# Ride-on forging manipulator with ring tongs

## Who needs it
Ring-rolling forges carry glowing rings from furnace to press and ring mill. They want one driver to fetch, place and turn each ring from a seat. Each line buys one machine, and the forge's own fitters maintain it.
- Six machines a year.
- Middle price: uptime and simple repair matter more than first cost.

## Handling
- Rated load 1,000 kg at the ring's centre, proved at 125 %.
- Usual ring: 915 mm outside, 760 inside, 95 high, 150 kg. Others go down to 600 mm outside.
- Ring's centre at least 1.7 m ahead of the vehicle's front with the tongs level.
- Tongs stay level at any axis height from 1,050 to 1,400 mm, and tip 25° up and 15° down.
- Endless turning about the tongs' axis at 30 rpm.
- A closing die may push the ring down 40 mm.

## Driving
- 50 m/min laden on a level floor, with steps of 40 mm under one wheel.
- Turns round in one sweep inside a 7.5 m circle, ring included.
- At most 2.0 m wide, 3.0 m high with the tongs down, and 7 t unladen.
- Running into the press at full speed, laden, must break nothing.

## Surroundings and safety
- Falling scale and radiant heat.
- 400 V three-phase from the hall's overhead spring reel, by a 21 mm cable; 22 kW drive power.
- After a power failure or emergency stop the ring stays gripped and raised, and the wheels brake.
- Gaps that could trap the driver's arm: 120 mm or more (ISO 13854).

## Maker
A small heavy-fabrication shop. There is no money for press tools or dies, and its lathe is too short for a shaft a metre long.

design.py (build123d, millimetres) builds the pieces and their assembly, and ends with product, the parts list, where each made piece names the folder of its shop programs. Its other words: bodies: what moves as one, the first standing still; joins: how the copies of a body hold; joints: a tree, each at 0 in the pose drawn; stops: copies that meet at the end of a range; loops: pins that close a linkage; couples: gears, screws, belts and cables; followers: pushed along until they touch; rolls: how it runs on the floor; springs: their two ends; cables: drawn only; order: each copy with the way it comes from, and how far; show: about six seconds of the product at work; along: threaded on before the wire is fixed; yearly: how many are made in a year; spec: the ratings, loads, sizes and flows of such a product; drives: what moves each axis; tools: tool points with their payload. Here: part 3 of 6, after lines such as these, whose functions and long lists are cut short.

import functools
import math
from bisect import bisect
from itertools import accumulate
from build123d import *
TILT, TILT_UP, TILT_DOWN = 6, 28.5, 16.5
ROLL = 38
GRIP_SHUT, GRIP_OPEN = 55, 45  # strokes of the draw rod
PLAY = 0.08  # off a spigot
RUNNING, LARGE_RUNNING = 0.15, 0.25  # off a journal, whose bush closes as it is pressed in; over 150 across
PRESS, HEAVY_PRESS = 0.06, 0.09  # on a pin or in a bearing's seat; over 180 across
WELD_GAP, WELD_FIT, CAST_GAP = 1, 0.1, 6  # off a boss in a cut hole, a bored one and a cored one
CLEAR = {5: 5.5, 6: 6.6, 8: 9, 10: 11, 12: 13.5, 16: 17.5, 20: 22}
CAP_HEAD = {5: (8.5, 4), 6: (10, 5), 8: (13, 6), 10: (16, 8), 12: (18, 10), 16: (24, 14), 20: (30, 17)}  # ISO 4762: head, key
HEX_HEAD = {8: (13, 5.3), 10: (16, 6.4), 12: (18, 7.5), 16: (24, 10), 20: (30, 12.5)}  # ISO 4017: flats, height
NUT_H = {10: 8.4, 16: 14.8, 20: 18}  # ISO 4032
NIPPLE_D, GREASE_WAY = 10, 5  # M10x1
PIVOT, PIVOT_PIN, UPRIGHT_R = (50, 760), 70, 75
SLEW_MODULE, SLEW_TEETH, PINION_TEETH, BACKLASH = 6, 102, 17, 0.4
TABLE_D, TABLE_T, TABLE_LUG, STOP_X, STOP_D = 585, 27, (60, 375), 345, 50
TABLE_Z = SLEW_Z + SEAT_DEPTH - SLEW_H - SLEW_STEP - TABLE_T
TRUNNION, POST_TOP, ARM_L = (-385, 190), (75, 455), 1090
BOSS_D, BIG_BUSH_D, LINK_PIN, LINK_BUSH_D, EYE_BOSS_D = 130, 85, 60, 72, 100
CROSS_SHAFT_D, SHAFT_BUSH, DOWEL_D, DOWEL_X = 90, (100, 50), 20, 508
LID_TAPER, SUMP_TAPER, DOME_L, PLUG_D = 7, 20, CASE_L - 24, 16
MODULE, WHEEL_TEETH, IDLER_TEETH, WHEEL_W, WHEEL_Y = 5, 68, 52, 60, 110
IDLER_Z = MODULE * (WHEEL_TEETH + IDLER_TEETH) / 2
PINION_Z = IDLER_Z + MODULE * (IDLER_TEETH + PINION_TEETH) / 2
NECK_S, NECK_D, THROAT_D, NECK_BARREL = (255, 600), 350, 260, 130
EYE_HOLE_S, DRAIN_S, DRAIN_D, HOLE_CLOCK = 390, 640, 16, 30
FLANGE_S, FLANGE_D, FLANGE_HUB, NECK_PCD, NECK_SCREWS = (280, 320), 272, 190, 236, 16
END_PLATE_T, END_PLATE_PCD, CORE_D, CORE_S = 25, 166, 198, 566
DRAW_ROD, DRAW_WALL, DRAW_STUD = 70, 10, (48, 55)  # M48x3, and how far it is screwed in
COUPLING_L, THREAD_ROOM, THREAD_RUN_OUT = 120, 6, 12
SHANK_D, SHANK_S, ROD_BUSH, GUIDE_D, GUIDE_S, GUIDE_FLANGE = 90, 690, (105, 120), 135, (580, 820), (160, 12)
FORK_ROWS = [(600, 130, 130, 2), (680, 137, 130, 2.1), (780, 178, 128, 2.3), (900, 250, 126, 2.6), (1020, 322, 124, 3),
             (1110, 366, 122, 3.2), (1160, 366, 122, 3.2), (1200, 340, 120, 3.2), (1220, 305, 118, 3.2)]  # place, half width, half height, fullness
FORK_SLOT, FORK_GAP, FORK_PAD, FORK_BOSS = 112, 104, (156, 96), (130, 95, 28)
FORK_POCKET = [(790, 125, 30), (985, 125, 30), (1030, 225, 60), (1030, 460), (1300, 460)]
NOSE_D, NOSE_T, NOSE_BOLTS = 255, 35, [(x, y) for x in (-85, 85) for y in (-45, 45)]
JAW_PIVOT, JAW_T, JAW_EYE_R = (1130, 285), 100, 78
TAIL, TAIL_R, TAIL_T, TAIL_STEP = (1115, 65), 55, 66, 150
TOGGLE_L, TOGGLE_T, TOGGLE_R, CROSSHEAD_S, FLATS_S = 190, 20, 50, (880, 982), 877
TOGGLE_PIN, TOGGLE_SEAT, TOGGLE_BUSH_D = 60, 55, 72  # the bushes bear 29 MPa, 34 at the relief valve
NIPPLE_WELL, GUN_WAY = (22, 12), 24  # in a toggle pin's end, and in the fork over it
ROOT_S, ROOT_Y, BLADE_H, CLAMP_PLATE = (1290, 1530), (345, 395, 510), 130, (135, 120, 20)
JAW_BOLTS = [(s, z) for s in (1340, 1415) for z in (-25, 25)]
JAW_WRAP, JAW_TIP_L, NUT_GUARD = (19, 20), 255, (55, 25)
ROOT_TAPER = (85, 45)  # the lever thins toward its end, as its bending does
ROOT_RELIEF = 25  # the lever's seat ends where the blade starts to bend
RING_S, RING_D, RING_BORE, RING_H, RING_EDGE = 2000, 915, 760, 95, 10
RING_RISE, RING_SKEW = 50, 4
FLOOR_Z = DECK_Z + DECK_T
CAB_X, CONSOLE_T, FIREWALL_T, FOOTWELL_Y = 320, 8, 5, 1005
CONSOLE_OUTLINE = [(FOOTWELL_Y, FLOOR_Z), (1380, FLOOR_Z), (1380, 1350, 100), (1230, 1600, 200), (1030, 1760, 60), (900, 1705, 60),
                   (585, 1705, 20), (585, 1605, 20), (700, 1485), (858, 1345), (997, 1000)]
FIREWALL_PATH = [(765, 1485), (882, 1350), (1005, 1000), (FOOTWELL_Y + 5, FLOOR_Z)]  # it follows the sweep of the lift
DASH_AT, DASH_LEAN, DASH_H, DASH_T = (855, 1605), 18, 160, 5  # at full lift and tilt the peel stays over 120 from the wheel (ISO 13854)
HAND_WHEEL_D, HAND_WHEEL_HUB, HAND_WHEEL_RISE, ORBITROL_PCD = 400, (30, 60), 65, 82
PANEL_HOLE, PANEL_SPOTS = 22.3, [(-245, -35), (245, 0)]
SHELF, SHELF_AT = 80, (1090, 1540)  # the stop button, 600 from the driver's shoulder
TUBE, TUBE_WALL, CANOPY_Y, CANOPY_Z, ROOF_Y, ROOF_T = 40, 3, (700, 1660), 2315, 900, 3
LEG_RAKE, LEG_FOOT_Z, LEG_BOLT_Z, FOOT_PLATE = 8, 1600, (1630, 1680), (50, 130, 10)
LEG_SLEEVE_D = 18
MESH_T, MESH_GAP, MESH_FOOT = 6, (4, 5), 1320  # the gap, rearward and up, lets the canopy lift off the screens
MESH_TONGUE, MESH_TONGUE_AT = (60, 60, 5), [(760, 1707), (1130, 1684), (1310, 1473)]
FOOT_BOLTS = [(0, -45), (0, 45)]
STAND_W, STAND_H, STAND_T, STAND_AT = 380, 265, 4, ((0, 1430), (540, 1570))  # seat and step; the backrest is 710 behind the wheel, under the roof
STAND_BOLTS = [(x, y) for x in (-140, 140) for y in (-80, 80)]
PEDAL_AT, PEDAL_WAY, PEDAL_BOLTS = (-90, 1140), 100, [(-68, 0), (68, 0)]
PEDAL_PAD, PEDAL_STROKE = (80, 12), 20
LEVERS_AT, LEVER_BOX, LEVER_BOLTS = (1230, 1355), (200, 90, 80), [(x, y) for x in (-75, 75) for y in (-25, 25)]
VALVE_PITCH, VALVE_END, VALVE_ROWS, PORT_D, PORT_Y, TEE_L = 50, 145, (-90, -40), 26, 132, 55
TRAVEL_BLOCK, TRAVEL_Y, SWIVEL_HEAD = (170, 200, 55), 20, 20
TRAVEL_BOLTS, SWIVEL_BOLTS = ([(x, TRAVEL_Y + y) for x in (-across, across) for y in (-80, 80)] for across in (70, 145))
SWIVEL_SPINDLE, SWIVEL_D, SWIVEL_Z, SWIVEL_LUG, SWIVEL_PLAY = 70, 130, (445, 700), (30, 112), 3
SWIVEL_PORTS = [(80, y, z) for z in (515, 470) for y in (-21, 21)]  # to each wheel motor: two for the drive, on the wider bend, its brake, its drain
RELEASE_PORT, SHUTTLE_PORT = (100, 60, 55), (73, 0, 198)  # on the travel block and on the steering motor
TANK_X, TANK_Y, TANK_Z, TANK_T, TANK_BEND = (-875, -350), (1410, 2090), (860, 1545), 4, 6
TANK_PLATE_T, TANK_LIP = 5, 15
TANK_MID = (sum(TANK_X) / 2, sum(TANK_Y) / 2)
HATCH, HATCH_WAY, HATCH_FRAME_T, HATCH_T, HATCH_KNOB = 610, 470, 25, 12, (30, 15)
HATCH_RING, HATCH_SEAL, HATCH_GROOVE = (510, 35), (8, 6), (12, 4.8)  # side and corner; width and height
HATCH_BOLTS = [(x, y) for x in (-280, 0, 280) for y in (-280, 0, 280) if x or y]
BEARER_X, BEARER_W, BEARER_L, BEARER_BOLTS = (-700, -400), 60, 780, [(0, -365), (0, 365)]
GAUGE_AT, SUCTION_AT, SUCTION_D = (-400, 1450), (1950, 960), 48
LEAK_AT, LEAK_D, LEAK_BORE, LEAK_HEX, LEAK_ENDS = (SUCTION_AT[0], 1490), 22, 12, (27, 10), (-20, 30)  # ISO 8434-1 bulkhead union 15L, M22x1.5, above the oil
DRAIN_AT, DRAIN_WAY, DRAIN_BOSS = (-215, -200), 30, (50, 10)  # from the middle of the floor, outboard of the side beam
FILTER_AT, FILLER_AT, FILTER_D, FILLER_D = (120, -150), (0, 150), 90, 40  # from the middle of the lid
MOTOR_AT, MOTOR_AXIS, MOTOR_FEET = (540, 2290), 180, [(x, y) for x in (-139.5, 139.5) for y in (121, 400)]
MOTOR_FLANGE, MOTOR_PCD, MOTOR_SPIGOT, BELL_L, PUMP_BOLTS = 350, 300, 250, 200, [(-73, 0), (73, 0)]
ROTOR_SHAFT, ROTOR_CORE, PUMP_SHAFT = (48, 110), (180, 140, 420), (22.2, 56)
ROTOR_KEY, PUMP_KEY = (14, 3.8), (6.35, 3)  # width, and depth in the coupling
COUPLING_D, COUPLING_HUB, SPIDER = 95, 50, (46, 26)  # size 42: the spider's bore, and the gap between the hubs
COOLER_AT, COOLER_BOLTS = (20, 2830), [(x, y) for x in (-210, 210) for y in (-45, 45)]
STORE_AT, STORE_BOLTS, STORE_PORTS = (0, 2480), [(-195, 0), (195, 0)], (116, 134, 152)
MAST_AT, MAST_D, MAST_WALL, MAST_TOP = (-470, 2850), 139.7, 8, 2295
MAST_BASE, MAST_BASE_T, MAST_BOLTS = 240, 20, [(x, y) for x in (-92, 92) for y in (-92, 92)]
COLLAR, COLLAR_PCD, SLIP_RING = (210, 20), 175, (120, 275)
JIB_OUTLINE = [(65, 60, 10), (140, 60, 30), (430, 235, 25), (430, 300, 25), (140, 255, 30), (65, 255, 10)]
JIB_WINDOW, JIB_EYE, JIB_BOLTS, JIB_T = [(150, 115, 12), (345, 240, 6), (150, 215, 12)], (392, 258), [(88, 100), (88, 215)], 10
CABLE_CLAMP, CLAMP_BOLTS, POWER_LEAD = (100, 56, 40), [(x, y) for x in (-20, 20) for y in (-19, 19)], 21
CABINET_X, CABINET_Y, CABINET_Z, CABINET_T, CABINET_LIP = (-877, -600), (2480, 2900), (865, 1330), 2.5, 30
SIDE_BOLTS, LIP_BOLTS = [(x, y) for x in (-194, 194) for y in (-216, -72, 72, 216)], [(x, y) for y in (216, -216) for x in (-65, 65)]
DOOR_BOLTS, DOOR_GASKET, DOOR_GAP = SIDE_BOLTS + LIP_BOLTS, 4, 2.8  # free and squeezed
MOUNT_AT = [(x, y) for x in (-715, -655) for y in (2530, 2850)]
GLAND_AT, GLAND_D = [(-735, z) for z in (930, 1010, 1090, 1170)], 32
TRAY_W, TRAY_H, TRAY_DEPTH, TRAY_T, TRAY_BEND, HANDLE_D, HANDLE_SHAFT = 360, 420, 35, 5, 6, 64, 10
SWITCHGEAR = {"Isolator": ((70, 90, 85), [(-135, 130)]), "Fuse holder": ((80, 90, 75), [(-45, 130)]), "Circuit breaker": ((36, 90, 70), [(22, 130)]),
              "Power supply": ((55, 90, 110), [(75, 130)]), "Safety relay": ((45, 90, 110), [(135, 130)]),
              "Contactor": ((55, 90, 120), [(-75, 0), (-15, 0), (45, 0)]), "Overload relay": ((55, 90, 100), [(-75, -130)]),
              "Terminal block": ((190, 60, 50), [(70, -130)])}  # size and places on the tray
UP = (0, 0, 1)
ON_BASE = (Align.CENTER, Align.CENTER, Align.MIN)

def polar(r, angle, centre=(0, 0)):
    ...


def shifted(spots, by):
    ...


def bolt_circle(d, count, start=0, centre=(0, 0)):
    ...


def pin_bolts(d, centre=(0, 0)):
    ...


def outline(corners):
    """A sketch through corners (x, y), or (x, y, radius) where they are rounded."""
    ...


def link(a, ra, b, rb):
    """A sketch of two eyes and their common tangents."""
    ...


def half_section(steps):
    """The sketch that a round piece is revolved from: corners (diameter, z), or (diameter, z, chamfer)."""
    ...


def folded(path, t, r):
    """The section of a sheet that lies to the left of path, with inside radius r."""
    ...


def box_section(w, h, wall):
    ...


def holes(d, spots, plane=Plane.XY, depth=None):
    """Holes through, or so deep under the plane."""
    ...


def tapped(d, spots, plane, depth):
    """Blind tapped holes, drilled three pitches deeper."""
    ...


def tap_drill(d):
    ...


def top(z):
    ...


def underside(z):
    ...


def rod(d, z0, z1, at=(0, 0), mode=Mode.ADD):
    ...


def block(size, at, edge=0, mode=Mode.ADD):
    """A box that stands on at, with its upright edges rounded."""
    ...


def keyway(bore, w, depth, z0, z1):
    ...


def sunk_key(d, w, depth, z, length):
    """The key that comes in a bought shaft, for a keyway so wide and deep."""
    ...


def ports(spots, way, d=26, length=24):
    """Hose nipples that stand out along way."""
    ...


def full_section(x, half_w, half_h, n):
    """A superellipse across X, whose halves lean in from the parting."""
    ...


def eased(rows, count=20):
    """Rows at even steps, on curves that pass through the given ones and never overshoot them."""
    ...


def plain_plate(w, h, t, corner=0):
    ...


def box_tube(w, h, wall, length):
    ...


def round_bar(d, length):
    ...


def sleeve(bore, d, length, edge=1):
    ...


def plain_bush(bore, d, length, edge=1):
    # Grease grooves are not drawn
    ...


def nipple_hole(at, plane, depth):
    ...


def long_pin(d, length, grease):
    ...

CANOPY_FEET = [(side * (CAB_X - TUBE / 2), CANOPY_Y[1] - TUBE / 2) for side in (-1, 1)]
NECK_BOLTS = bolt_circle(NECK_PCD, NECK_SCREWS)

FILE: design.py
NECK_L, NECK_RECESS = NECK_S[1] - NECK_S[0], FLANGE_S[1] - NECK_S[0]


def neck_casting(stock=0):
    """The neck as cast, without its core, with stock on its rear face."""
    r, throat = NECK_D / 2, THROAT_D / 2
    with BuildPart() as neck:
        with BuildSketch(Plane.XZ):
            with BuildLine():
                Polyline((throat, NECK_L), (0, NECK_L), (0, -stock), (r + stock / 30, -stock), (r - NECK_BARREL / 30, NECK_BARREL))
                Spline((r - NECK_BARREL / 30, NECK_BARREL), (throat, NECK_L), tangents=((-1 / 30, 1), (-0.1, 1)))
            make_face()
        revolve(axis=Axis.Z)
    return neck.part


def neck_core():
    """(diameter, z) of the cored bore, from the room for the end plate to the seat of the rod guide."""
    way, seat, step = GUIDE_D + CAST_GAP, GUIDE_FLANGE[0] + CAST_GAP, NECK_L - GUIDE_FLANGE[1]
    return [(CORE_D, CORE_S - NECK_S[0], 5), (way, CORE_S - NECK_S[0]), (way, step), (seat, step), (seat, NECK_L)]


def make_tong_neck():
    """The two tapped holes in its side take lifting eyes."""
    with BuildPart() as neck:
        add(neck_casting())
        revolve(half_section([(0, 0), (FLANGE_D, 0), (FLANGE_D, NECK_RECESS), (CORE_D, NECK_RECESS), *neck_core(), (0, NECK_L)]), Axis.Z, mode=Mode.SUBTRACT)
        tapped(16, NECK_BOLTS, underside(NECK_RECESS), 32)
        for angle in (HOLE_CLOCK, HOLE_CLOCK + 180):
            tapped(20, [(0, 0)], Plane((*polar(NECK_D / 2, angle), EYE_HOLE_S - NECK_S[0]), z_dir=(*polar(1, angle), 0)), 36)
    return neck.part


@functools.cache
def fork_casting():
    """The fork's outside, with the pads of the jaw pins."""
    d, height = FORK_PAD
    with BuildPart() as recess:
        with Locations((0, 0, height - 30)):
            Cone(d / 2 + 2, d / 2 + 8, 40, align=ON_BASE)
        fillet(recess.edges().sort_by(Axis.Z)[0], 5)
    with BuildPart() as fork:
        loft([full_section(*row) for row in eased(FORK_ROWS)])
        with Locations(*[Pos(JAW_PIVOT[0], y * JAW_PIVOT[1], z * 30) * Rot(90 - 90 * z, 0, 0) for y in (-1, 1) for z in (-1, 1)]):
            Cone(d / 2, d / 2 - 6, height - 30, align=ON_BASE)
            add(recess.part, mode=Mode.SUBTRACT)
    return fork.part


def fork_pocket():
    with BuildPart() as pocket:
        extrude(outline([*FORK_POCKET, *[(c[0], -c[1], *c[2:]) for c in FORK_POCKET[::-1]]]), FORK_SLOT / 2, both=True)
        fillet([edge for edge in pocket.edges() if abs(edge.center().Z) > 1], 8)
    return pocket.part


JAW_PIVOTS = [(JAW_PIVOT[0], side * JAW_PIVOT[1]) for side in (-1, 1)]
CROSSHEAD_PINS = [(TAIL[0] - TOGGLE_L, side * TAIL[1]) for side in (-1, 1)]
TOGGLE_PINS = [(s + ahead, y) for s, y in CROSSHEAD_PINS for ahead in (0, TOGGLE_L)]
FORK_CORE = (GUIDE_D + 2 * CAST_GAP, GUIDE_S[1] + 2 * CAST_GAP)


def make_tong_fork():
    """With the jaws wide open, a grease gun reaches the toggle pins through the four holes in one cheek."""
    with BuildPart() as fork:
        add(fork_casting())
        add(fork_pocket(), mode=Mode.SUBTRACT)
        holes(FORK_CORE[0], [(0, 0)], Plane.YZ.offset(FORK_CORE[1]), FORK_CORE[1])
        holes(DRAIN_D, [(0, 0)], Plane((DRAIN_S, 0, 0), z_dir=(0, *polar(1, HOLE_CLOCK))), THROAT_D)
        holes(FORK_BOSS[1] + CAST_GAP, JAW_PIVOTS)
        holes(GUN_WAY, shifted(TOGGLE_PINS, (GRIP_OPEN, 0)), top(THROAT_D), THROAT_D)
        tapped(16, [(y, x) for x, y in NOSE_BOLTS], Plane.YZ.offset(FORK_ROWS[-1][0]), 32)
    return fork.part


def make_fork_boss():
    d, spigot, t = FORK_BOSS
    foot = FORK_GAP / 2 - FORK_PAD[1]
    with BuildPart() as boss:
        revolve(half_section([(PIVOT_PIN, foot, 1), (spigot, foot, 1), (spigot, 0), (d, 0), (d, t, 1), (PIVOT_PIN, t, 1)]), Axis.Z)
        tapped(10, pin_bolts(PIVOT_PIN), top(t), 20)
    return boss.part


def make_nose_plate():
    with BuildPart() as nose:
        revolve(half_section([(0, 0), (NOSE_D, 0), (NOSE_D, NOSE_T, 8), (0, NOSE_T)]), Axis.Z)
        holes(CLEAR[16], NOSE_BOLTS)
        holes(26, NOSE_BOLTS, top(NOSE_T), 17)
    return nose.part


def make_jaw_lever():
    """It is 115 deep at the rear bolts, 153 MPa in the drilled section; both rows lie where the blade bends least."""
    (s0, s1), (inner, joint, outer) = ROOT_S, ROOT_Y
    with BuildPart() as lever:
        with BuildSketch():
            add(link(JAW_PIVOT, JAW_EYE_R, TAIL, TAIL_R))
            add(outline([polar(JAW_EYE_R, 122, JAW_PIVOT), (s0 - 10, outer, 100), (s1 - ROOT_TAPER[0], outer, 40), (s1, outer - ROOT_TAPER[1], 25),
                         (s1, joint + 20), (s1 - ROOT_RELIEF, joint), (s0, joint, 11), (s0, inner - 10, 15), polar(JAW_EYE_R, -40, JAW_PIVOT)]))
        extrude(amount=JAW_T / 2, both=True)
        for z in (TAIL_T / 2, -JAW_T / 2):
            block((200, 200, (JAW_T - TAIL_T) / 2), (TAIL[0], TAIL_STEP - 100, z), mode=Mode.SUBTRACT)
        holes(BIG_BUSH_D, [JAW_PIVOT])
        holes(TOGGLE_BUSH_D, [TAIL])
        holes(CLEAR[20], JAW_BOLTS, Plane.XZ)
    return lever.part


# The ring sits askew: its lower edge bears on the far jaw, its upper edge on the near one.
GRIP_R = (RING_D / 2 - RING_EDGE) * math.cos(math.radians(RING_SKEW)) + (RING_H / 2 - RING_EDGE) * math.sin(math.radians(RING_SKEW)) + RING_EDGE
BLADE_T = ROOT_Y[1] - ROOT_Y[0]


def jaw_path():
    """The inner face of a jaw: out from the root, round the ring, and in to the tip."""
    out, back = JAW_WRAP
    knee = polar(GRIP_R / math.cos(math.radians((out + back) / 2)), 90 + (out - back) / 2, (RING_S, 0))
    heel = (knee[0] - (knee[1] - ROOT_Y[0]) / math.tan(math.radians(out)), ROOT_Y[0])
    return [(ROOT_S[0] + 12, ROOT_Y[0]), heel, knee, polar(JAW_TIP_L, -back, polar(GRIP_R, 90 - back, (RING_S, 0)))]


def make_jaw():
    with BuildPart() as jaw:
        extrude(folded(jaw_path(), BLADE_T, GRIP_R), BLADE_H / 2, both=True)
        holes(CLEAR[20], JAW_BOLTS, Plane.XZ)
    return jaw.part


CLAMP_S = (JAW_BOLTS[0][0] + JAW_BOLTS[-1][0]) / 2


def make_jaw_clamp():
    with BuildPart() as clamp:
        block(CLAMP_PLATE, (CLAMP_S, 0, 0), 10)
        holes(CLEAR[20], JAW_BOLTS)
    return clamp.part


def make_jaw_bush():
    return plain_bush(PIVOT_PIN, BIG_BUSH_D, FORK_GAP - 2)


def make_jaw_pin():
    return long_pin(PIVOT_PIN, 2 * (FORK_PAD[1] + FORK_BOSS[2]), 85)


def make_nut_guard():
    """It stands on the front edge of the jaw's clamp, between the nuts and the hot work."""
    h, t = NUT_GUARD
    with BuildPart() as guard:
        block((h, CLAMP_PLATE[1], t), (h / 2, 0, 0), 3)
    return guard.part


def make_crosshead():
    """Its shank runs in the rod bush, which takes the couple of unequal jaw loads; the draw rod only pulls."""
    (s0, s1), d, head = CROSSHEAD_S, SHANK_D - RUNNING, 2 * (TAIL[1] + TAIL_R)
    with BuildPart() as crosshead:
        revolve(half_section([(0, SHANK_S), (d, SHANK_S, 2), (d, s0 - 2), (d + 4, s0), (head, s0, 20), (head, s1, 20), (0, s1)]), Axis.Z)
        for side in (-1, 1):
            block((2 * head, head, s1 - FLATS_S), (0, side * (head + TAIL_T) / 2, FLATS_S), mode=Mode.SUBTRACT)
        holes(TOGGLE_BUSH_D, [(y, s) for s, y in CROSSHEAD_PINS], Plane.XZ)
        with Locations(underside(SHANK_S)):
            CounterSinkHole(DRAW_STUD[0] / 2, DRAW_STUD[0] / 2 + 0.5, DRAW_STUD[1] + THREAD_ROOM, 90)
        holes(tap_drill(DRAW_STUD[0]), [(0, 0)], underside(SHANK_S), DRAW_STUD[1] + THREAD_ROOM + THREAD_RUN_OUT)
    return crosshead.part


def make_toggle():
    with BuildPart() as toggle:
        extrude(link((0, 0), TOGGLE_R, (TOGGLE_L, 0), TOGGLE_R), TOGGLE_T, dir=UP)
        holes(TOGGLE_SEAT, [(0, 0), (TOGGLE_L, 0)])
    return toggle.part


TOGGLE_FACE = TAIL_T / 2 + 0.5 + TOGGLE_T


def make_toggle_pin():
    """Pressed into both toggles, like the pin of a chain. Its nipple is sunk in its end, and the grease leaves square to the load."""
    end, shoulder, seat, d = TOGGLE_FACE, TOGGLE_FACE - TOGGLE_T, TOGGLE_SEAT + PRESS, TOGGLE_PIN - RUNNING
    well, depth = NIPPLE_WELL
    with BuildPart() as pin:
        revolve(half_section([(0, -end), (seat, -end, 1.5), (seat, -shoulder), (d, -shoulder, 0.5), (d, shoulder, 0.5), (seat, shoulder), (seat, end, 1.5),
                              (well, end, 1), (well, end - depth), (0, end - depth)]), Axis.Z)
        nipple_hole((0, 0), top(end - depth), end - depth + 6)
        holes(GREASE_WAY, [(0, 0)], Plane.XZ.offset(TOGGLE_PIN / 2), TOGGLE_PIN / 2)
    return pin.part


def make_toggle_bush():
    return plain_bush(TOGGLE_PIN, TOGGLE_BUSH_D, TAIL_T, 0.5)


def make_hot_ring():
    with BuildPart() as ring:
        rod(RING_D, -RING_H / 2, RING_H / 2)
        holes(RING_BORE, [(0, 0)])
        fillet(ring.edges().filter_by(GeomType.CIRCLE), RING_EDGE)
    return ring.part


# Driver's place

def leg_y(z):
    """The middle of a front canopy leg at that height."""
    return CANOPY_Y[0] + TUBE / 2 + 1 - (CANOPY_Z - z) * math.tan(math.radians(LEG_RAKE))


def make_console_side():
    with BuildPart() as side:
        extrude(outline(CONSOLE_OUTLINE), CONSOLE_T)
        holes(CLEAR[10], [(leg_y(z), z) for z in LEG_BOLT_Z])
        holes(CLEAR[8], shifted(LEVER_BOLTS, LEVERS_AT))  # the levers can go to either hand
    return side.part


def make_firewall():
    with BuildPart() as wall:
        extrude(folded(FIREWALL_PATH, FIREWALL_T, 8), 2 * CAB_X)
    return wall.part


def make_dash():
    with BuildPart() as dash:
        block((2 * CAB_X, DASH_H, DASH_T), (0, 0, 0))
        holes(36, [(0, 0)])
        holes(CLEAR[10], bolt_circle(ORBITROL_PCD, 4, 45))
        holes(PANEL_HOLE, PANEL_SPOTS)
    return dash.part


def make_button_shelf():
    with BuildPart() as shelf:
        block((SHELF, SHELF, DASH_T), (0, 0, 0), 10)
        holes(PANEL_HOLE, [(0, 0)])
    return shelf.part


ORBITROL_PORTS = [(side * 62, -15, z) for side in (-1, 1) for z in (-80, -40)]


def make_steering_unit():
    with BuildPart() as unit:
        block((85, 85, 135), (0, 0, -135), 12)
        rod(35, 0, 25)
        ports([(x * 0.7, y, z) for x, y, z in ORBITROL_PORTS], (1, 0, 0), 22, 18.6)
        holes(10, bolt_circle(ORBITROL_PCD, 4, 45), top(0), 18)
        rod(24, -40, 25, mode=Mode.SUBTRACT)
    return unit.part


def make_steering_shaft():
    with BuildPart() as shaft:
        rod(23.9, -39.9, HAND_WHEEL_HUB[0])
        rod(16, HAND_WHEEL_HUB[0], HAND_WHEEL_HUB[1] + 18)
        sunk_key(16, 5, 2.3, HAND_WHEEL_HUB[0] + 3, 22)
    return shaft.part


def make_steering_wheel():
    with BuildPart() as wheel:
        with BuildSketch(Plane.XZ):
            with Locations((HAND_WHEEL_D / 2 - 12, HAND_WHEEL_RISE)):
                RectangleRounded(24, 24, 9)
        revolve(axis=Axis.Z)
        rod(60, *HAND_WHEEL_HUB)
        with Locations(*[Rot(0, 0, angle) * Pos(HAND_WHEEL_D / 4 + 5, 0, 58) * Rot(0, -5, 0) for angle in (30, 150, 270)]):
            Box(HAND_WHEEL_D / 2 - 37, 26, 8)
        holes(16.1, [(0, 0)])
        keyway(16, 5, 2.3, *HAND_WHEEL_HUB)
    return wheel.part


def panel_device(head):
    """A device for a 22 mm hole (IEC 60947-5-1): head is its outline above the panel."""
    with BuildPart() as device:
        revolve(half_section([(0, -50), (22, -50), (22, 0), *head]), Axis.Z)
    return device.part


def make_stop_button():
    return panel_device([(30, 0), (30, 10), (22, 10), (22, 22), (40, 22), (40, 39, 5), (0, 39)])


def make_start_button():
    return panel_device([(30, 0), (30, 10, 1), (23, 10), (23, 13), (0, 13)])


def make_pressure_gauge():
    return panel_device([(68, 0), (68, 30, 2), (60, 30), (60, 27), (0, 27)])


def ring_nut(d, flats, h):
    with BuildPart() as nut:
        with BuildSketch():
            RegularPolygon(flats / 2, 6, major_radius=False)
        extrude(amount=h)
        holes(d, [(0, 0)])
    return nut.part


STAND_PATH = [(STAND_W / 2, 0), (STAND_W / 2, STAND_H), (-STAND_W / 2, STAND_H), (-STAND_W / 2, 0)]


def make_stand():
    with BuildPart() as stand:
        extrude(folded(STAND_PATH, STAND_T, 6), STAND_W)
        holes(CLEAR[8], shifted(STAND_BOLTS, (0, STAND_W / 2)), Plane.XZ)
    return stand.part


def make_seat():
    with BuildPart() as seat:
        block((380, 380, 60), (0, 0, 0), 20)
        with BuildSketch(Plane.YZ):
            add(outline([(-230, 60, 15), (200, 60, 30), (300, 590, 35), (205, 610, 40), (125, 150, 40), (-230, 165, 45)]))
        extrude(amount=235, both=True)
        holes(8, STAND_BOLTS, underside(0), 20)
    return seat.part


# Columns of ports: the outlet plate, the five spools, the inlet plate
OUTLET, TRAVEL_SPOOL, LIFT_SPOOL, GRIP_SPOOL, TURN_SPOOL, TILT_SPOOL, INLET = range(7)
VALVE_X = (-VALVE_END, *(VALVE_PITCH * k for k in range(-2, 3)), VALVE_END)
TEE_SPOTS = [(VALVE_X[spool], z) for spool in (LIFT_SPOOL, TILT_SPOOL) for z in VALVE_ROWS]


def make_valve_bank():
    """It hangs under its stand, which is the driver's step."""
    with BuildPart() as bank:
        block((320, 220, 20), (0, 0, -20), 10)
        for x in (-VALVE_END, VALVE_END):
            block((36, 220, 150), (x, 0, -165), 4)
        for x in VALVE_X[1:-1]:
            block((VALVE_PITCH - 2, 220, 110), (x, 0, -120), 3)
            block((44, 120, 70), (x, 50, -190), 6)
        ports([(VALVE_X[k], 22 - PORT_Y, z) for k in (OUTLET, LIFT_SPOOL, GRIP_SPOOL, TURN_SPOOL, TILT_SPOOL) for z in VALVE_ROWS], (0, 1, 0), PORT_D, 22)
        ports([(VALVE_X[k], PORT_Y - 22, z) for k in (OUTLET, TRAVEL_SPOOL, INLET) for z in VALVE_ROWS], (0, 1, 0), PORT_D, 22)
        holes(8, STAND_BOLTS, top(0), 20)
    return bank.part


def make_port_tee():
    """Its swivel nut goes on a port, and its two nipples feed the two cylinders of a pair."""
    with BuildPart() as tee:
        with BuildSketch(top(-14)):
            RegularPolygon(16, 6, major_radius=False)
        extrude(amount=20)
        block((VALVE_PITCH + 30, 30, 28), (VALVE_PITCH / 2, 0, 6), 8)
        for x in (0, VALVE_PITCH):
            rod(PORT_D, 30, TEE_L, (x, 0))
        holes(PORT_D, [(0, 0)], underside(-14), 14)
    return tee.part

def make_swivel_spindle():
    """It hangs from the deck on the steering axis, and the travel block seals on its head with O-rings."""
    foot, shoulder = SWIVEL_Z[0] + 10 - FLOOR_Z, SWIVEL_Z[1] + 0.1 - FLOOR_Z
    with BuildPart() as spindle:
        block((330, TRAVEL_BLOCK[1], 10), (0, TRAVEL_Y, 0), 10)
        block((*TRAVEL_BLOCK[:2], SWIVEL_HEAD), (0, TRAVEL_Y, 0), 5)
        rod(SWIVEL_SPINDLE + 20, shoulder, 0)
        rod(SWIVEL_SPINDLE, foot, shoulder)
        rod(SWIVEL_SPINDLE + 20, foot, foot + 10)
        holes(CLEAR[10], SWIVEL_BOLTS)
        holes(10, TRAVEL_BOLTS)
    return spindle.part


def make_swivel_housing():
    """It rides on the spindle; its lug lies loose in the turntable's notch, so that no hose twists and the swivel takes no side load."""
    (z0, z1), (w, reach) = SWIVEL_Z, SWIVEL_LUG
    with BuildPart() as housing:
        revolve(half_section([(0, z0), (SWIVEL_D, z0, 4), (SWIVEL_D, z1, 4), (0, z1)]), Axis.Z)
        block((w, reach, TABLE_T + 20), (0, reach / 2, TABLE_Z - 8), 3)
        for spots, d in ((SWIVEL_PORTS[:2], PORT_D), (SWIVEL_PORTS[2:], 14)):
            ports([(side * (x - 15), y, z) for x, y, z in spots for side in (-1, 1)], (1, 0, 0), d, 15)
        rod(SWIVEL_SPINDLE + 0.1, z0 + 10, z1, mode=Mode.SUBTRACT)
        rod(SWIVEL_SPINDLE + 20.1, z0 + 9.9, z0 + 20.1, mode=Mode.SUBTRACT)
    return housing.part


def make_travel_block():
    """The pressure of travel or of steering releases the wheel motors' brakes, but only while its solenoid is live.
    Steered at a standstill, the motors turn opposite ways and pass their oil to each other."""
    x, y, z = RELEASE_PORT
    with BuildPart() as manifold:
        block(TRAVEL_BLOCK, (0, TRAVEL_Y, SWIVEL_HEAD), 5)
        ports([(side * 40, 95, 80) for side in (-1, 1)], UP)
        ports([(x - 18, y, z)], (1, 0, 0), 14, 18)
        ports([(-40, 150, 45)], (0, 1, 0), 36, 32)
        holes(CLEAR[10], TRAVEL_BOLTS)
    return manifold.part


def make_lever_console():
    """The joystick lifts and tilts, and its rockers turn and grip; the other lever drives."""
    _, h, depth = LEVER_BOX
    with BuildPart() as console:
        block(LEVER_BOX, (0, 0, 0), 8)
        for x, knob in ((-55, 26), (45, 36)):
            with Locations(Plane((x, h / 2, depth - 25), z_dir=(0, 1, 0)).location):
                Cone(22, 8, 40, align=ON_BASE)
                with Locations((0, 0, 40)):
                    Cone(knob / 2 - 4, knob / 2, 2.5 * knob, align=ON_BASE)
        fillet([edge for edge in console.edges().filter_by(GeomType.CIRCLE) if edge.arc_center.Y > h], 8)
        holes(8, LEVER_BOLTS, underside(0), 15)
    return console.part


def make_pedal_valve():
    """The valve hangs under the floor. The ball of the foot presses its pad straight down, with the heel on the floor and the toe 35 short of the firewall."""
    (d, t), z = PEDAL_PAD, 12 + PEDAL_STROKE
    with BuildPart() as valve:
        block((164, 120, 10), (0, 0, 0), 10)
        block((60, 70, 58), (0, 0, -58), 8)
        revolve(half_section([(0, 10), (30, 10), (30, z), (d, z), (d, z + t, 4), (0, z + t)]), Axis.Z)
        holes(CLEAR[10], PEDAL_BOLTS)
    return valve.part


def make_canopy_side():
    return box_tube(TUBE, TUBE, TUBE_WALL, CANOPY_Y[1] - CANOPY_Y[0])


def make_canopy_rail():
    return box_tube(TUBE, TUBE, TUBE_WALL, 2 * (CAB_X - TUBE))


def make_rear_leg():
    return box_tube(TUBE, TUBE, TUBE_WALL, CANOPY_Z - FLOOR_Z - FOOT_PLATE[2])


def leg_run(z):
    return (z - LEG_FOOT_Z) / math.cos(math.radians(LEG_RAKE))


def make_front_leg():
    with BuildPart() as leg:
        extrude(box_section(TUBE, TUBE, TUBE_WALL), leg_run(CANOPY_Z) + TUBE)
        split(bisect_by=Plane((0, 0, leg_run(CANOPY_Z)), z_dir=(0, *polar(1, 90 + LEG_RAKE))), keep=Keep.BOTTOM)
        holes(LEG_SLEEVE_D, [(0, leg_run(z)) for z in LEG_BOLT_Z], Plane.YZ)
    return leg.part


def make_leg_sleeve():
    """Keeps the bolt from crushing the tube."""
    return sleeve(CLEAR[10], LEG_SLEEVE_D - PLAY, TUBE, 0.5)


def make_leg_foot():
    with BuildPart() as foot:
        block(FOOT_PLATE, (0, 0, 0), 8)
        holes(CLEAR[10], FOOT_BOLTS)
    return foot.part


def make_canopy_roof():
    return plain_plate(2 * CAB_X - TUBE, CANOPY_Y[1] - ROOF_Y - TUBE, ROOF_T, 5)


def make_cab_mesh():
    """It keeps the driver's arm from the cradle on the tank's side, from the screen up to the canopy."""
    # Drawn as a plain sheet
    edge = [(y + MESH_GAP[0], z + MESH_GAP[1], r) for y, z, r in CONSOLE_OUTLINE[2:6]]
    rear, low, high = CANOPY_FEET[0][1], edge[-1][1], CANOPY_Z + TUBE / 2
    with BuildPart() as mesh:
        extrude(outline([(rear, MESH_FOOT), (rear, high), (leg_y(high), high), (leg_y(low), low), *edge[::-1], (edge[0][0], MESH_FOOT)]), MESH_T)
    return mesh.part


def make_mesh_tongue():
    """Behind the screen's edge, it keeps the mesh from being pushed out toward the cradle."""
    return plain_plate(*MESH_TONGUE)


# Tank

TANK_H = TANK_Z[1] - TANK_Z[0]
OUTER_WALL_PATH = [(TANK_X[0], TANK_Y[1] - TANK_T), (TANK_X[0], TANK_Y[0]), (TANK_X[1], TANK_Y[0])]
INNER_WALL_PATH = [(TANK_X[1], TANK_Y[0] + TANK_T), (TANK_X[1], TANK_Y[1]), (TANK_X[0], TANK_Y[1])]
GAUGE_D = 32


def make_tank_outer_wall():
    with BuildPart() as wall:
        extrude(folded(OUTER_WALL_PATH, TANK_T, TANK_BEND), TANK_H)
        with BuildSketch(Plane.YZ.offset(TANK_X[0])):
            with Locations((TANK_MID[1], TANK_H / 2)):
                RectangleRounded(HATCH_WAY + 10, HATCH_WAY + 10, 20)
        extrude(amount=TANK_T, mode=Mode.SUBTRACT)
        holes(CLEAR[10], shifted(HATCH_BOLTS, (TANK_MID[1], TANK_H / 2)), Plane.YZ.offset(TANK_X[0] + TANK_T), TANK_T)
        holes(GAUGE_D + 0.5, [(GAUGE_AT[0], GAUGE_AT[1] - TANK_Z[0])], Plane.XZ.offset(-TANK_Y[0]), TANK_T)
    return wall.part


def make_tank_inner_wall():
    with BuildPart() as wall:
        extrude(folded(INNER_WALL_PATH, TANK_T, TANK_BEND), TANK_H)
        holes(SUCTION_D + 0.5, [(SUCTION_AT[0], SUCTION_AT[1] - TANK_Z[0])], Plane.YZ.offset(TANK_X[1]), TANK_T)
        holes(LEAK_D + 0.5, [(LEAK_AT[0], LEAK_AT[1] - TANK_Z[0])], Plane.YZ.offset(TANK_X[1]), TANK_T)
    return wall.part


def make_tank_floor():
    with BuildPart() as floor:
        block((TANK_X[1] - TANK_X[0] + TANK_LIP, TANK_Y[1] - TANK_Y[0] + TANK_LIP, TANK_PLATE_T), (0, 0, 0), 10)
        holes(DRAIN_WAY, [DRAIN_AT])
    return floor.part


def make_drain_boss():
    """Seal-welded under the floor, with its spigot flush inside; it takes a plug DIN 908 M16x1.5."""
    (d, h), spigot = DRAIN_BOSS, DRAIN_WAY - WELD_GAP
    with BuildPart() as boss:
        revolve(half_section([(0, -TANK_PLATE_T), (spigot, -TANK_PLATE_T, 1), (spigot, 0), (d, 0), (d, h, 1), (0, h)]), Axis.Z)
        holes(PLUG_D, [(0, 0)])
    return boss.part


FILTER_BOLTS = bolt_circle(FILTER_D + 35, 4, 45)
FILLER_BOLTS = bolt_circle(FILLER_D + 30, 3)


def make_tank_lid():
    with BuildPart() as lid:
        block((TANK_X[1] - TANK_X[0] + 3 * TANK_LIP, TANK_Y[1] - TANK_Y[0] + 2 * TANK_LIP, 2 * TANK_PLATE_T), (0, 0, 0), 10)
        holes(FILTER_D + 1, [FILTER_AT])
        holes(8, shifted(FILTER_BOLTS, FILTER_AT))
        holes(FILLER_D + 1, [FILLER_AT])
        holes(6, shifted(FILLER_BOLTS, FILLER_AT))
    return lid.part


def make_tank_baffle():
    return plain_plate(TANK_X[1] - TANK_X[0] - 100, TANK_H - 200, TANK_T, 10)


def hatch_blank(t, way):
    with BuildPart() as plate:
        block((HATCH, HATCH, t), (0, 0, 0), 20)
        if way:
            block((way, way, t), (0, 0, 0), 20, Mode.SUBTRACT)
    return plate.part


def hatch_ring(offset):
    """The line of the seal, or one so far outside it."""
    side, corner = HATCH_RING
    with BuildSketch() as sketch:
        RectangleRounded(side + 2 * offset, side + 2 * offset, corner + offset)
    return sketch.sketch


def hatch_band(w):
    """A band that lies against the outer wall of the seal's groove."""
    with BuildSketch() as sketch:
        add(hatch_ring(HATCH_GROOVE[0] / 2))
        add(hatch_ring(HATCH_GROOVE[0] / 2 - w), mode=Mode.SUBTRACT)
    return sketch.sketch


def make_hatch_frame():
    """Seal-welded inside the wall; its holes are blind, so that no oil creeps along the bolts."""
    with BuildPart() as frame:
        add(hatch_blank(HATCH_FRAME_T, HATCH_WAY))
        tapped(10, HATCH_BOLTS, top(HATCH_FRAME_T), 16)
    return frame.part


def make_hatch_gasket():
    with BuildPart() as gasket:
        extrude(hatch_band(HATCH_SEAL[0]), HATCH_SEAL[1])
    return gasket.part


def make_hatch_cover():
    """It seats metal to metal; its groove squeezes the gasket by a fifth, with 3 kN a bolt."""
    with BuildPart() as plate:
        add(hatch_blank(HATCH_T, 0))
        extrude(hatch_band(HATCH_GROOVE[0]), HATCH_GROOVE[1], mode=Mode.SUBTRACT)
        holes(CLEAR[10], HATCH_BOLTS)
    return plate.part


def make_hatch_knob():
    return round_bar(*HATCH_KNOB)


BEARER_H = TANK_Z[0] - TANK_PLATE_T - FLOOR_Z


def make_tank_bearer():
    with BuildPart() as bearer:
        block((BEARER_W, BEARER_L, BEARER_H), (0, 0, 0))
        holes(CLEAR[12], BEARER_BOLTS)
    return bearer.part


def make_return_filter():
    with BuildPart() as part:
        revolve(half_section([(0, -260), (FILTER_D, -260, 8), (FILTER_D, 0), (FILTER_D + 60, 0), (FILTER_D + 60, 10), (FILTER_D + 8, 10), (FILTER_D + 8, 55, 8), (0, 55)]), Axis.Z)
        ports([(50, 0, 32)], (1, 0, 0), 36)
        holes(CLEAR[8], FILTER_BOLTS)
    return part.part


def make_filler_cap():
    with BuildPart() as part:
        revolve(half_section([(0, -80), (FILLER_D, -80), (FILLER_D, 0), (FILLER_D + 45, 0), (FILLER_D + 45, 5), (FILLER_D + 5, 5), (FILLER_D + 5, 20), (55, 20), (55, 50, 6), (0, 50)]), Axis.Z)
        holes(CLEAR[6], FILLER_BOLTS, top(5), 5)
    return part.part


def make_level_gauge():
    with BuildPart() as gauge:
        revolve(half_section([(0, -20), (GAUGE_D, -20), (GAUGE_D, 0), (75, 0), (75, 35, 10), (0, 35)]), Axis.Z)
    return gauge.part


def make_suction_valve():
    with BuildPart() as valve:
        revolve(half_section([(38, -25), (SUCTION_D, -25), (SUCTION_D, 0), (75, 0), (75, 80, 8), (SUCTION_D, 80), (SUCTION_D, 110), (38, 110)]), Axis.Z)
        block((130, 20, 14), (95, 0, 33))
    return valve.part


def make_leak_union():
    """The brakes' return and the wheel motors' leak oil enter the tank here, free of the back pressure of cooler and filter."""
    flats, h = LEAK_HEX
    with BuildPart() as union:
        with BuildSketch():
            RegularPolygon(flats / 2, 6, major_radius=False)
        extrude(amount=h)
        rod(LEAK_D, *LEAK_ENDS)
        holes(LEAK_BORE, [(0, 0)])
    return union.part


# Power unit

def make_pump_motor():
    """Its axis is z, its flange face at z = 0, its feet toward +y."""
    with BuildPart() as motor:
        revolve(half_section([(0, -5), (MOTOR_SPIGOT, -5), (MOTOR_SPIGOT, 0), (MOTOR_FLANGE, 0), (MOTOR_FLANGE, 18), (240, 18),
                              (240, 60), (300, 75), (300, 480), (345, 480), (345, 630, 30), (0, 630)]), Axis.Z)
        rod(ROTOR_SHAFT[0] + 0.1, -5, 560.1, mode=Mode.SUBTRACT)
        rod(ROTOR_CORE[0] + 1.2, ROTOR_CORE[1] - 0.1, ROTOR_CORE[2] + 0.1, mode=Mode.SUBTRACT)
        with Locations((0, 0, 275)):
            with PolarLocations(158, 13, 150, 240, endpoint=True):
                Box(28, 6, 380)
        block((150, 70, 150), (0, -190, 120), 10)
        for side in (-1, 1):
            block((70, 22, 340), (side * 135, MOTOR_AXIS - 11, 90))
            block((20, 80, 340), (side * 105, MOTOR_AXIS - 50, 90))
        holes(14.5, [(-x, z) for x, z in MOTOR_FEET], Plane((0, MOTOR_AXIS, 0), (-1, 0, 0), (0, 1, 0)), 22)
        holes(18.5, bolt_circle(MOTOR_PCD, 4, 45), top(18), 18)
    return motor.part


def make_motor_rotor():
    with BuildPart() as rotor:
        rod(ROTOR_SHAFT[0], -ROTOR_SHAFT[1], 560)
        rod(*ROTOR_CORE)
        sunk_key(ROTOR_SHAFT[0], *ROTOR_KEY, 5 - ROTOR_SHAFT[1], 90)
    return rotor.part


def make_bell_housing():
    with BuildPart() as bell:
        revolve(half_section([(230, 6), (MOTOR_SPIGOT + PLAY, 6), (MOTOR_SPIGOT + PLAY, 0), (MOTOR_FLANGE, 0), (MOTOR_FLANGE, 22), (250, 22),
                              (200, BELL_L), (101.6, BELL_L), (101.6, BELL_L - 25), (180, BELL_L - 25)]), Axis.Z)
        holes(CLEAR[16], bolt_circle(MOTOR_PCD, 4, 45))
        holes(12, PUMP_BOLTS, top(BELL_L), 25)
    return bell.part


def make_coupling():
    # Its two hubs and their spider are drawn as one
    motor, pump, z0, z1 = ROTOR_SHAFT[0] - 0.04, PUMP_SHAFT[0] - 0.04, ROTOR_SHAFT[1], ROTOR_SHAFT[1] + SPIDER[1]
    with BuildPart() as coupling:
        revolve(half_section([(motor, z0 - COUPLING_HUB, 1), (COUPLING_D, z0 - COUPLING_HUB, 3), (COUPLING_D, z1 + COUPLING_HUB, 3), (pump, z1 + COUPLING_HUB, 1),
                              (pump, z1), (SPIDER[0], z1), (SPIDER[0], z0), (motor, z0)]), Axis.Z)
        keyway(ROTOR_SHAFT[0], *ROTOR_KEY, 0, z0)
        keyway(PUMP_SHAFT[0], *PUMP_KEY, z1, BELL_L)
    return coupling.part


PUMP_PORTS, PUMP_GEARS = [(0, 84, 70), (0, 84, 160)], (45, 140)


def make_pump():
    with BuildPart() as pump:
        with BuildSketch():
            for spot in PUMP_BOLTS:
                add(link((0, 0), 60, spot, 16))
        extrude(amount=15, dir=UP)
        rod(101.5, -9, 0)  # SAE J744 B
        for z in (15, 115):
            block((110, 120, 96), (0, 0, z), 25)
        rod(90, 15, 120)
        ports([(x, y - 24, z) for x, y, z in PUMP_PORTS], (0, 1, 0), 30)
        ports([(-55, 0, 165)], (1, 0, 0), SUCTION_D)
        holes(CLEAR[12], PUMP_BOLTS)
        rod(PUMP_SHAFT[0] + 0.1, -9, 190.1, mode=Mode.SUBTRACT)
        for z in PUMP_GEARS:
            rod(50.1, z - 0.1, z + 40.1, mode=Mode.SUBTRACT)
    return pump.part


def make_pump_shaft():
    with BuildPart() as shaft:
        rod(PUMP_SHAFT[0], -PUMP_SHAFT[1], 190)
        sunk_key(PUMP_SHAFT[0], *PUMP_KEY, 3 - PUMP_SHAFT[1], 25)
        for z in PUMP_GEARS:
            rod(50, z, z + 40)
    return shaft.part


def make_oil_cooler():
    with BuildPart() as cooler:
        block((460, 130, 10), (0, 0, 0), 10)
        block((380, 90, 400), (0, 0, 10), 8)
        with Locations(Location((0, -70, 210), (90, 0, 0))):
            Cylinder(165, 50)
            Cylinder(55, 160)
        ports([(x, 0, 410) for x in (-150, 150)], UP, 36)
        holes(CLEAR[10], COOLER_BOLTS)
    return cooler.part


def make_accumulators():
    with BuildPart() as store:
        block((430, 90, 10), (0, 0, 0), 10)
        block((330, 80, 70), (0, 0, 10), 5)
        for x in (-90, 90):
            rod(45, 80, 130, (x, 0))
            with Locations((x, 0, 200)):
                Sphere(84)
            rod(28, 270, 305, (x, 0))
        ports([(x, -40, 45) for x in (-90, 90)], (0, 1, 0))
        ports([(x, -40, 25) for x in STORE_PORTS], (0, 1, 0), 14)
        ports([(-130, 70, 45)], (0, 1, 0), 36, 30)  # the dump valve's solenoid
        holes(CLEAR[10], STORE_BOLTS)
    return store.part


# Mast and cabinet

MAST_L = MAST_TOP - FLOOR_Z - MAST_BASE_T
MAST_WAY, MAST_WAY_Z = 25, 120


def make_mast_tube():
    with BuildPart() as tube:
        rod(MAST_D, 0, MAST_L)
        holes(MAST_D - 2 * MAST_WALL, [(0, 0)])
        holes(MAST_WAY, [(0, MAST_WAY_Z)], Plane.XZ.offset(MAST_D / 2), MAST_D / 2)
    return tube.part


def make_mast_base():
    with BuildPart() as base:
        block((MAST_BASE, MAST_BASE, MAST_BASE_T), (0, 0, 0), 20)
        holes(CLEAR[12], MAST_BOLTS)
    return base.part


def make_mast_collar():
    with BuildPart() as collar:
        rod(COLLAR[0], 0, COLLAR[1])
        holes(80, [(0, 0)])
        holes(10, bolt_circle(COLLAR_PCD, 4, 45))
    return collar.part


def make_slip_ring_stator():
    with BuildPart() as stator:
        revolve(half_section([(0, 0), (COLLAR[0] - 10, 0), (COLLAR[0] - 10, 12), (70, 12), (70, SLIP_RING[1] - 30), (0, SLIP_RING[1] - 30)]), Axis.Z)
        holes(CLEAR[10], bolt_circle(COLLAR_PCD, 4, 45))
    return stator.part


def make_slip_ring_rotor():
    d, h = SLIP_RING
    with BuildPart() as rotor:
        revolve(half_section([(70.1, 12.1), (d, 12.1), (d, h, 12), (0, h), (0, h - 29), (70.1, h - 29)]), Axis.Z)
        block((55, 20, 170), (80, 10 + JIB_T / 2, 72))
        holes(10, JIB_BOLTS, Plane.XZ.offset(-JIB_T / 2), 20)
    return rotor.part


def make_cable_jib():
    with BuildPart() as jib:
        with BuildSketch():
            add(outline(JIB_OUTLINE))
            add(outline(JIB_WINDOW), mode=Mode.SUBTRACT)
        extrude(amount=JIB_T)
        holes(8, shifted(CLAMP_BOLTS, JIB_EYE))
        holes(CLEAR[10], JIB_BOLTS)
    return jib.part


def make_cable_clamp():
    # Its two halves and their ribbed liner are drawn as one
    length, _, h = CABLE_CLAMP
    with BuildPart() as clamp:
        block(CABLE_CLAMP, (0, 0, 0), 5)
        with Locations(Plane.YZ.offset(length / 2).location * Pos(0, h / 2)):
            CounterSinkHole(POWER_LEAD / 2, h / 2 - 3, length, 45)
        holes(CLEAR[8], CLAMP_BOLTS)
    return clamp.part


CABINET_H = CABINET_Z[1] - CABINET_Z[0] - 2 * CABINET_T
CABINET_MID = (sum(CABINET_X) / 2, sum(CABINET_Y) / 2, sum(CABINET_Z) / 2)
CABINET_PATH = [(CABINET_X[0], CABINET_Y[0] + CABINET_LIP), (CABINET_X[0], CABINET_Y[0]), (CABINET_X[1], CABINET_Y[0]),
                (CABINET_X[1], CABINET_Y[1]), (CABINET_X[0], CABINET_Y[1]), (CABINET_X[0], CABINET_Y[1] - CABINET_LIP)]


def make_cabinet_shell():
    with BuildPart() as shell:
        extrude(folded(CABINET_PATH, CABINET_T, 3), CABINET_H)
        holes(CLEAR[5], shifted(SIDE_BOLTS, (CABINET_MID[1], CABINET_H / 2)), Plane.YZ.offset(CABINET_X[0] + CABINET_T), CABINET_T)
        holes(GLAND_D + 0.5, shifted(GLAND_AT, (0, -CABINET_Z[0] - CABINET_T)), Plane.XZ.offset(-CABINET_Y[0]), CABINET_T)
    return shell.part


def make_cabinet_top():
    return plain_plate(CABINET_X[1] - CABINET_X[0], CABINET_Y[1] - CABINET_Y[0], CABINET_T, 3 + CABINET_T)


def make_cabinet_floor():
    with BuildPart() as floor:
        add(make_cabinet_top())
        holes(CLEAR[10], shifted(MOUNT_AT, (-CABINET_MID[0], -CABINET_MID[1])))
    return floor.part


DOOR_W, DOOR_H = CABINET_Y[1] - CABINET_Y[0], CABINET_Z[1] - CABINET_Z[0]


def make_cabinet_lip():
    """With the shell's lips, the two make a closed seat for the gasket."""
    with BuildPart() as lip:
        block((DOOR_W - 2 * CABINET_LIP, CABINET_LIP - CABINET_T, CABINET_T), (0, (DOOR_H - CABINET_LIP - CABINET_T) / 2, 0))
        holes(CLEAR[5], LIP_BOLTS[:2])
    return lip.part


def make_door_gasket():
    with BuildPart() as gasket:
        block((DOOR_W - 10, DOOR_H - 10, DOOR_GASKET), (0, 0, 0), 5)
        block((DOOR_W - 2 * CABINET_LIP, DOOR_H - 2 * CABINET_LIP, DOOR_GASKET), (0, 0, 0), 5, Mode.SUBTRACT)
        holes(CLEAR[5], DOOR_BOLTS)
    return gasket.part


def make_cabinet_door():
    with BuildPart() as door:
        block((DOOR_W, DOOR_H, CABINET_T), (0, 0, 0), 6)
        holes(CLEAR[5], DOOR_BOLTS)
        holes(PANEL_HOLE, SWITCHGEAR["Isolator"][1])
    return door.part


TRAY_PATH = [(TRAY_W / 2, -TRAY_DEPTH), (TRAY_W / 2, 0), (-TRAY_W / 2, 0), (-TRAY_W / 2, -TRAY_DEPTH)]


def gear_bolts(size):
    return [(0, side * (size[1] / 2 + 9)) for side in (-1, 1)]


def make_gear_tray():
    with BuildPart() as tray:
        extrude(folded(TRAY_PATH, TRAY_T, TRAY_BEND), TRAY_H)
        holes(5, [(-x, TRAY_H / 2 + z) for size, places in SWITCHGEAR.values() for at in places for x, z in shifted(gear_bolts(size), at)], Plane.XZ)
    return tray.part


def make_switchgear(name):
    w, h, depth = size = SWITCHGEAR[name][0]
    with BuildPart() as device:
        block((w, h + 34, 5), (0, 0, 0), 3)
        block((w, h, depth * 0.7), (0, 0, 0), 3)
        block((w, h / 2, depth), (0, 0, 0), 3)
        holes(CLEAR[5], gear_bolts(size))
    return device.part


def make_isolator():
    """Its square shaft reaches the handle in the door."""
    with BuildPart() as isolator:
        add(make_switchgear("Isolator"))
        block((HANDLE_SHAFT, HANDLE_SHAFT, CABINET_X[1] - CABINET_X[0] - TRAY_DEPTH - 20), (0, 0, 0))
    return isolator.part


def make_door_handle():
    with BuildPart() as handle:
        add(panel_device([(HANDLE_D, 0), (HANDLE_D, 8, 2), (0, 8)]))
        block((12, HANDLE_D - 10, 16), (0, 0, 8), 4)
        block((HANDLE_SHAFT + 0.2, HANDLE_SHAFT + 0.2, 35), (0, 0, -50), mode=Mode.SUBTRACT)
    return handle.part


def make_rubber_mount():
    with BuildPart() as mount:
        rod(50, 0, CABINET_Z[0] - FLOOR_Z)
        rod(10, -14, 0)
        holes(10, [(0, 0)], top(CABINET_Z[0] - FLOOR_Z), 16)
    return mount.part


def make_cable_gland():
    with BuildPart() as gland:
        revolve(half_section([(24, -15), (GLAND_D, -15), (GLAND_D, 0), (40, 0), (40, 35, 5), (24, 35)]), Axis.Z)
    return gland.part


def make_grommet(hole, bore, length):
    with BuildPart() as grommet:
        revolve(half_section([(bore, -length), (hole + 0.5, -length, 0.5), (hole + 0.5, 0), (hole + 10, 0), (hole + 10, 3, 1), (bore, 3)]), Axis.Z)
    return grommet.part


def make_earth_stud():
    """With its cable lug and nut."""
    with BuildPart() as stud:
        with BuildSketch(top(3)):
            RegularPolygon(5, 6, major_radius=False)
        extrude(amount=5)
        rod(12, 0, 3)
        rod(6, 0, 12)
    return stud.part


# Standard parts

@functools.cache
def make_cap_screw(d, length):
    head, key = CAP_HEAD[d]
    with BuildPart() as screw:
        revolve(half_section([(0, -length), (d, -length, 0.6), (d, 0), (head, 0), (head, d, d / 10), (0, d)]), Axis.Z)
        with BuildSketch(top(d)):
            RegularPolygon(key / 2, 6, major_radius=False)
        extrude(amount=-0.55 * d, mode=Mode.SUBTRACT)
    return screw.part


@functools.cache
def make_hex_bolt(d, length):
    flats, height = HEX_HEAD[d]
    with BuildPart() as bolt:
        with BuildSketch():
            RegularPolygon(flats / 2, 6, major_radius=False)
        extrude(amount=height)
        revolve(half_section([(0, -length), (d, -length, 0.6), (d, 0), (0, 0)]), Axis.Z)
    return bolt.part


def make_nut(d):
    return ring_nut(d, HEX_HEAD[d][0], NUT_H[d])


def make_washer(size):
    bore, d, t = size
    with BuildPart() as washer:
        rod(d, 0, t)
        holes(bore, [(0, 0)])
    return washer.part


def make_dowel():
    with BuildPart() as dowel:
        revolve(half_section([(0, -60), (DOWEL_D + 0.02, -60, 1), (DOWEL_D + 0.02, 60, 1), (0, 60)]), Axis.Z)
    return dowel.part


def make_grease_nipple():
    with BuildPart() as nipple:
        with BuildSketch():
            RegularPolygon(5.5, 6, major_radius=False)
        extrude(amount=3)
        revolve(half_section([(0, -5.5), (NIPPLE_D, -5.5), (NIPPLE_D, 0), (5, 1), (5, 6.5), (6.5, 7.5), (6.5, 10.5, 1), (0, 10.5)]), Axis.Z)
    return nipple.part


def make_case_plug():
    with BuildPart() as plug:
        revolve(half_section([(0, -12), (PLUG_D, -12), (PLUG_D, 0), (21, 0), (21, 3), (0, 3)]), Axis.Z)
        with BuildSketch(top(3)):
            RegularPolygon(4, 6, major_radius=False)
        extrude(amount=-7, mode=Mode.SUBTRACT)
    return plug.part


def make_case_breather():
    with BuildPart() as breather:
        with BuildSketch():
            RegularPolygon(11, 6, major_radius=False)
        extrude(amount=7)
        revolve(half_section([(0, -10), (PLUG_D, -10), (PLUG_D, 8), (24, 8), (24, 15, 2), (0, 15)]), Axis.Z)
        holes(6, [(0, 0)], underside(-10), 22)
        holes(2, [(0, 10.5)], Plane.XZ)
    return breather.part


# Where the pieces stand. Of a pair, the near one (-x) comes first.

SIDES = (-1, 1)
ACROSS, REAR, FRONT, DOWN = (1, 0, 0), (0, 1, 0), (0, -1, 0), (0, 0, -1)
WORLD, FLIP = Location(), Rot(180, 0, 0)
CRADLE = Pos(0, *PIVOT) * Rot(-TILT, 0, 0)
PEEL = CRADLE * Pos(0, *TRUNNION)
SPINDLE, UNDER_PEEL = PEEL * Rot(0, ROLL, 0), PEEL * Rot(0, 180, 0)
TONGS = SPINDLE * Rot(0, 0, -90)
IDLER = PEEL * Pos(0, 0, IDLER_Z) * Rot(0, (180 - ROLL * WHEEL_TEETH) / IDLER_TEETH, 0)
PINION = PEEL * Pos(0, 0, PINION_Z) * Rot(0, 180 + ROLL * WHEEL_TEETH / PINION_TEETH, 0)


def pose(origin, z, x):
    return Plane(origin, x, z).location


def spot(frame, *point):
    return tuple((frame * Pos(*point)).position)


def way(frame, *vector):
    return tuple(Vector(spot(frame, *vector)) - frame.position)


def crosswise(x, y=0, z=0, frame=WORLD):
    return frame * pose((x, y, z), ACROSS, REAR)


def sideways(x, t, y=0, z=0, frame=WORLD, turn=0):
    """A pair of upright plates, t thick from x outward."""
    return [crosswise(x0, y, z, frame) * Rot(0, 0, turn) for x0 in (-x - t, x)]


def outward(x, y, z, frame=WORLD, clock=REAR):
    return [frame * pose((side * x, y, z), (side, 0, 0), clock) for side in SIDES]


def inward(x, y, z, frame=WORLD, clock=REAR):
    return [place * FLIP for place in outward(x, y, z, frame, clock)]


def forward(y, frame=WORLD, x=0, z=0):
    return frame * pose((x, y, z), FRONT, ACROSS)


def rearward(y, frame=WORLD, x=0, z=0):
    return frame * pose((x, y, z), REAR, UP)


def on(places, spots=((0, 0),), z=0, turn=WORLD):
    return [place * Pos(*at, z) * turn for place in places for at in spots]


def rams(x, foot, head, frame, cylinder):
    """Barrels and rods of a pair of cylinders between two pins."""
    barrels = [frame * pose((side * x, *foot), (0, head[0] - foot[0], head[1] - foot[1]), ACROSS) for side in SIDES]
    return barrels, on(barrels, z=math.dist(foot, head) - cylinder["closed"])
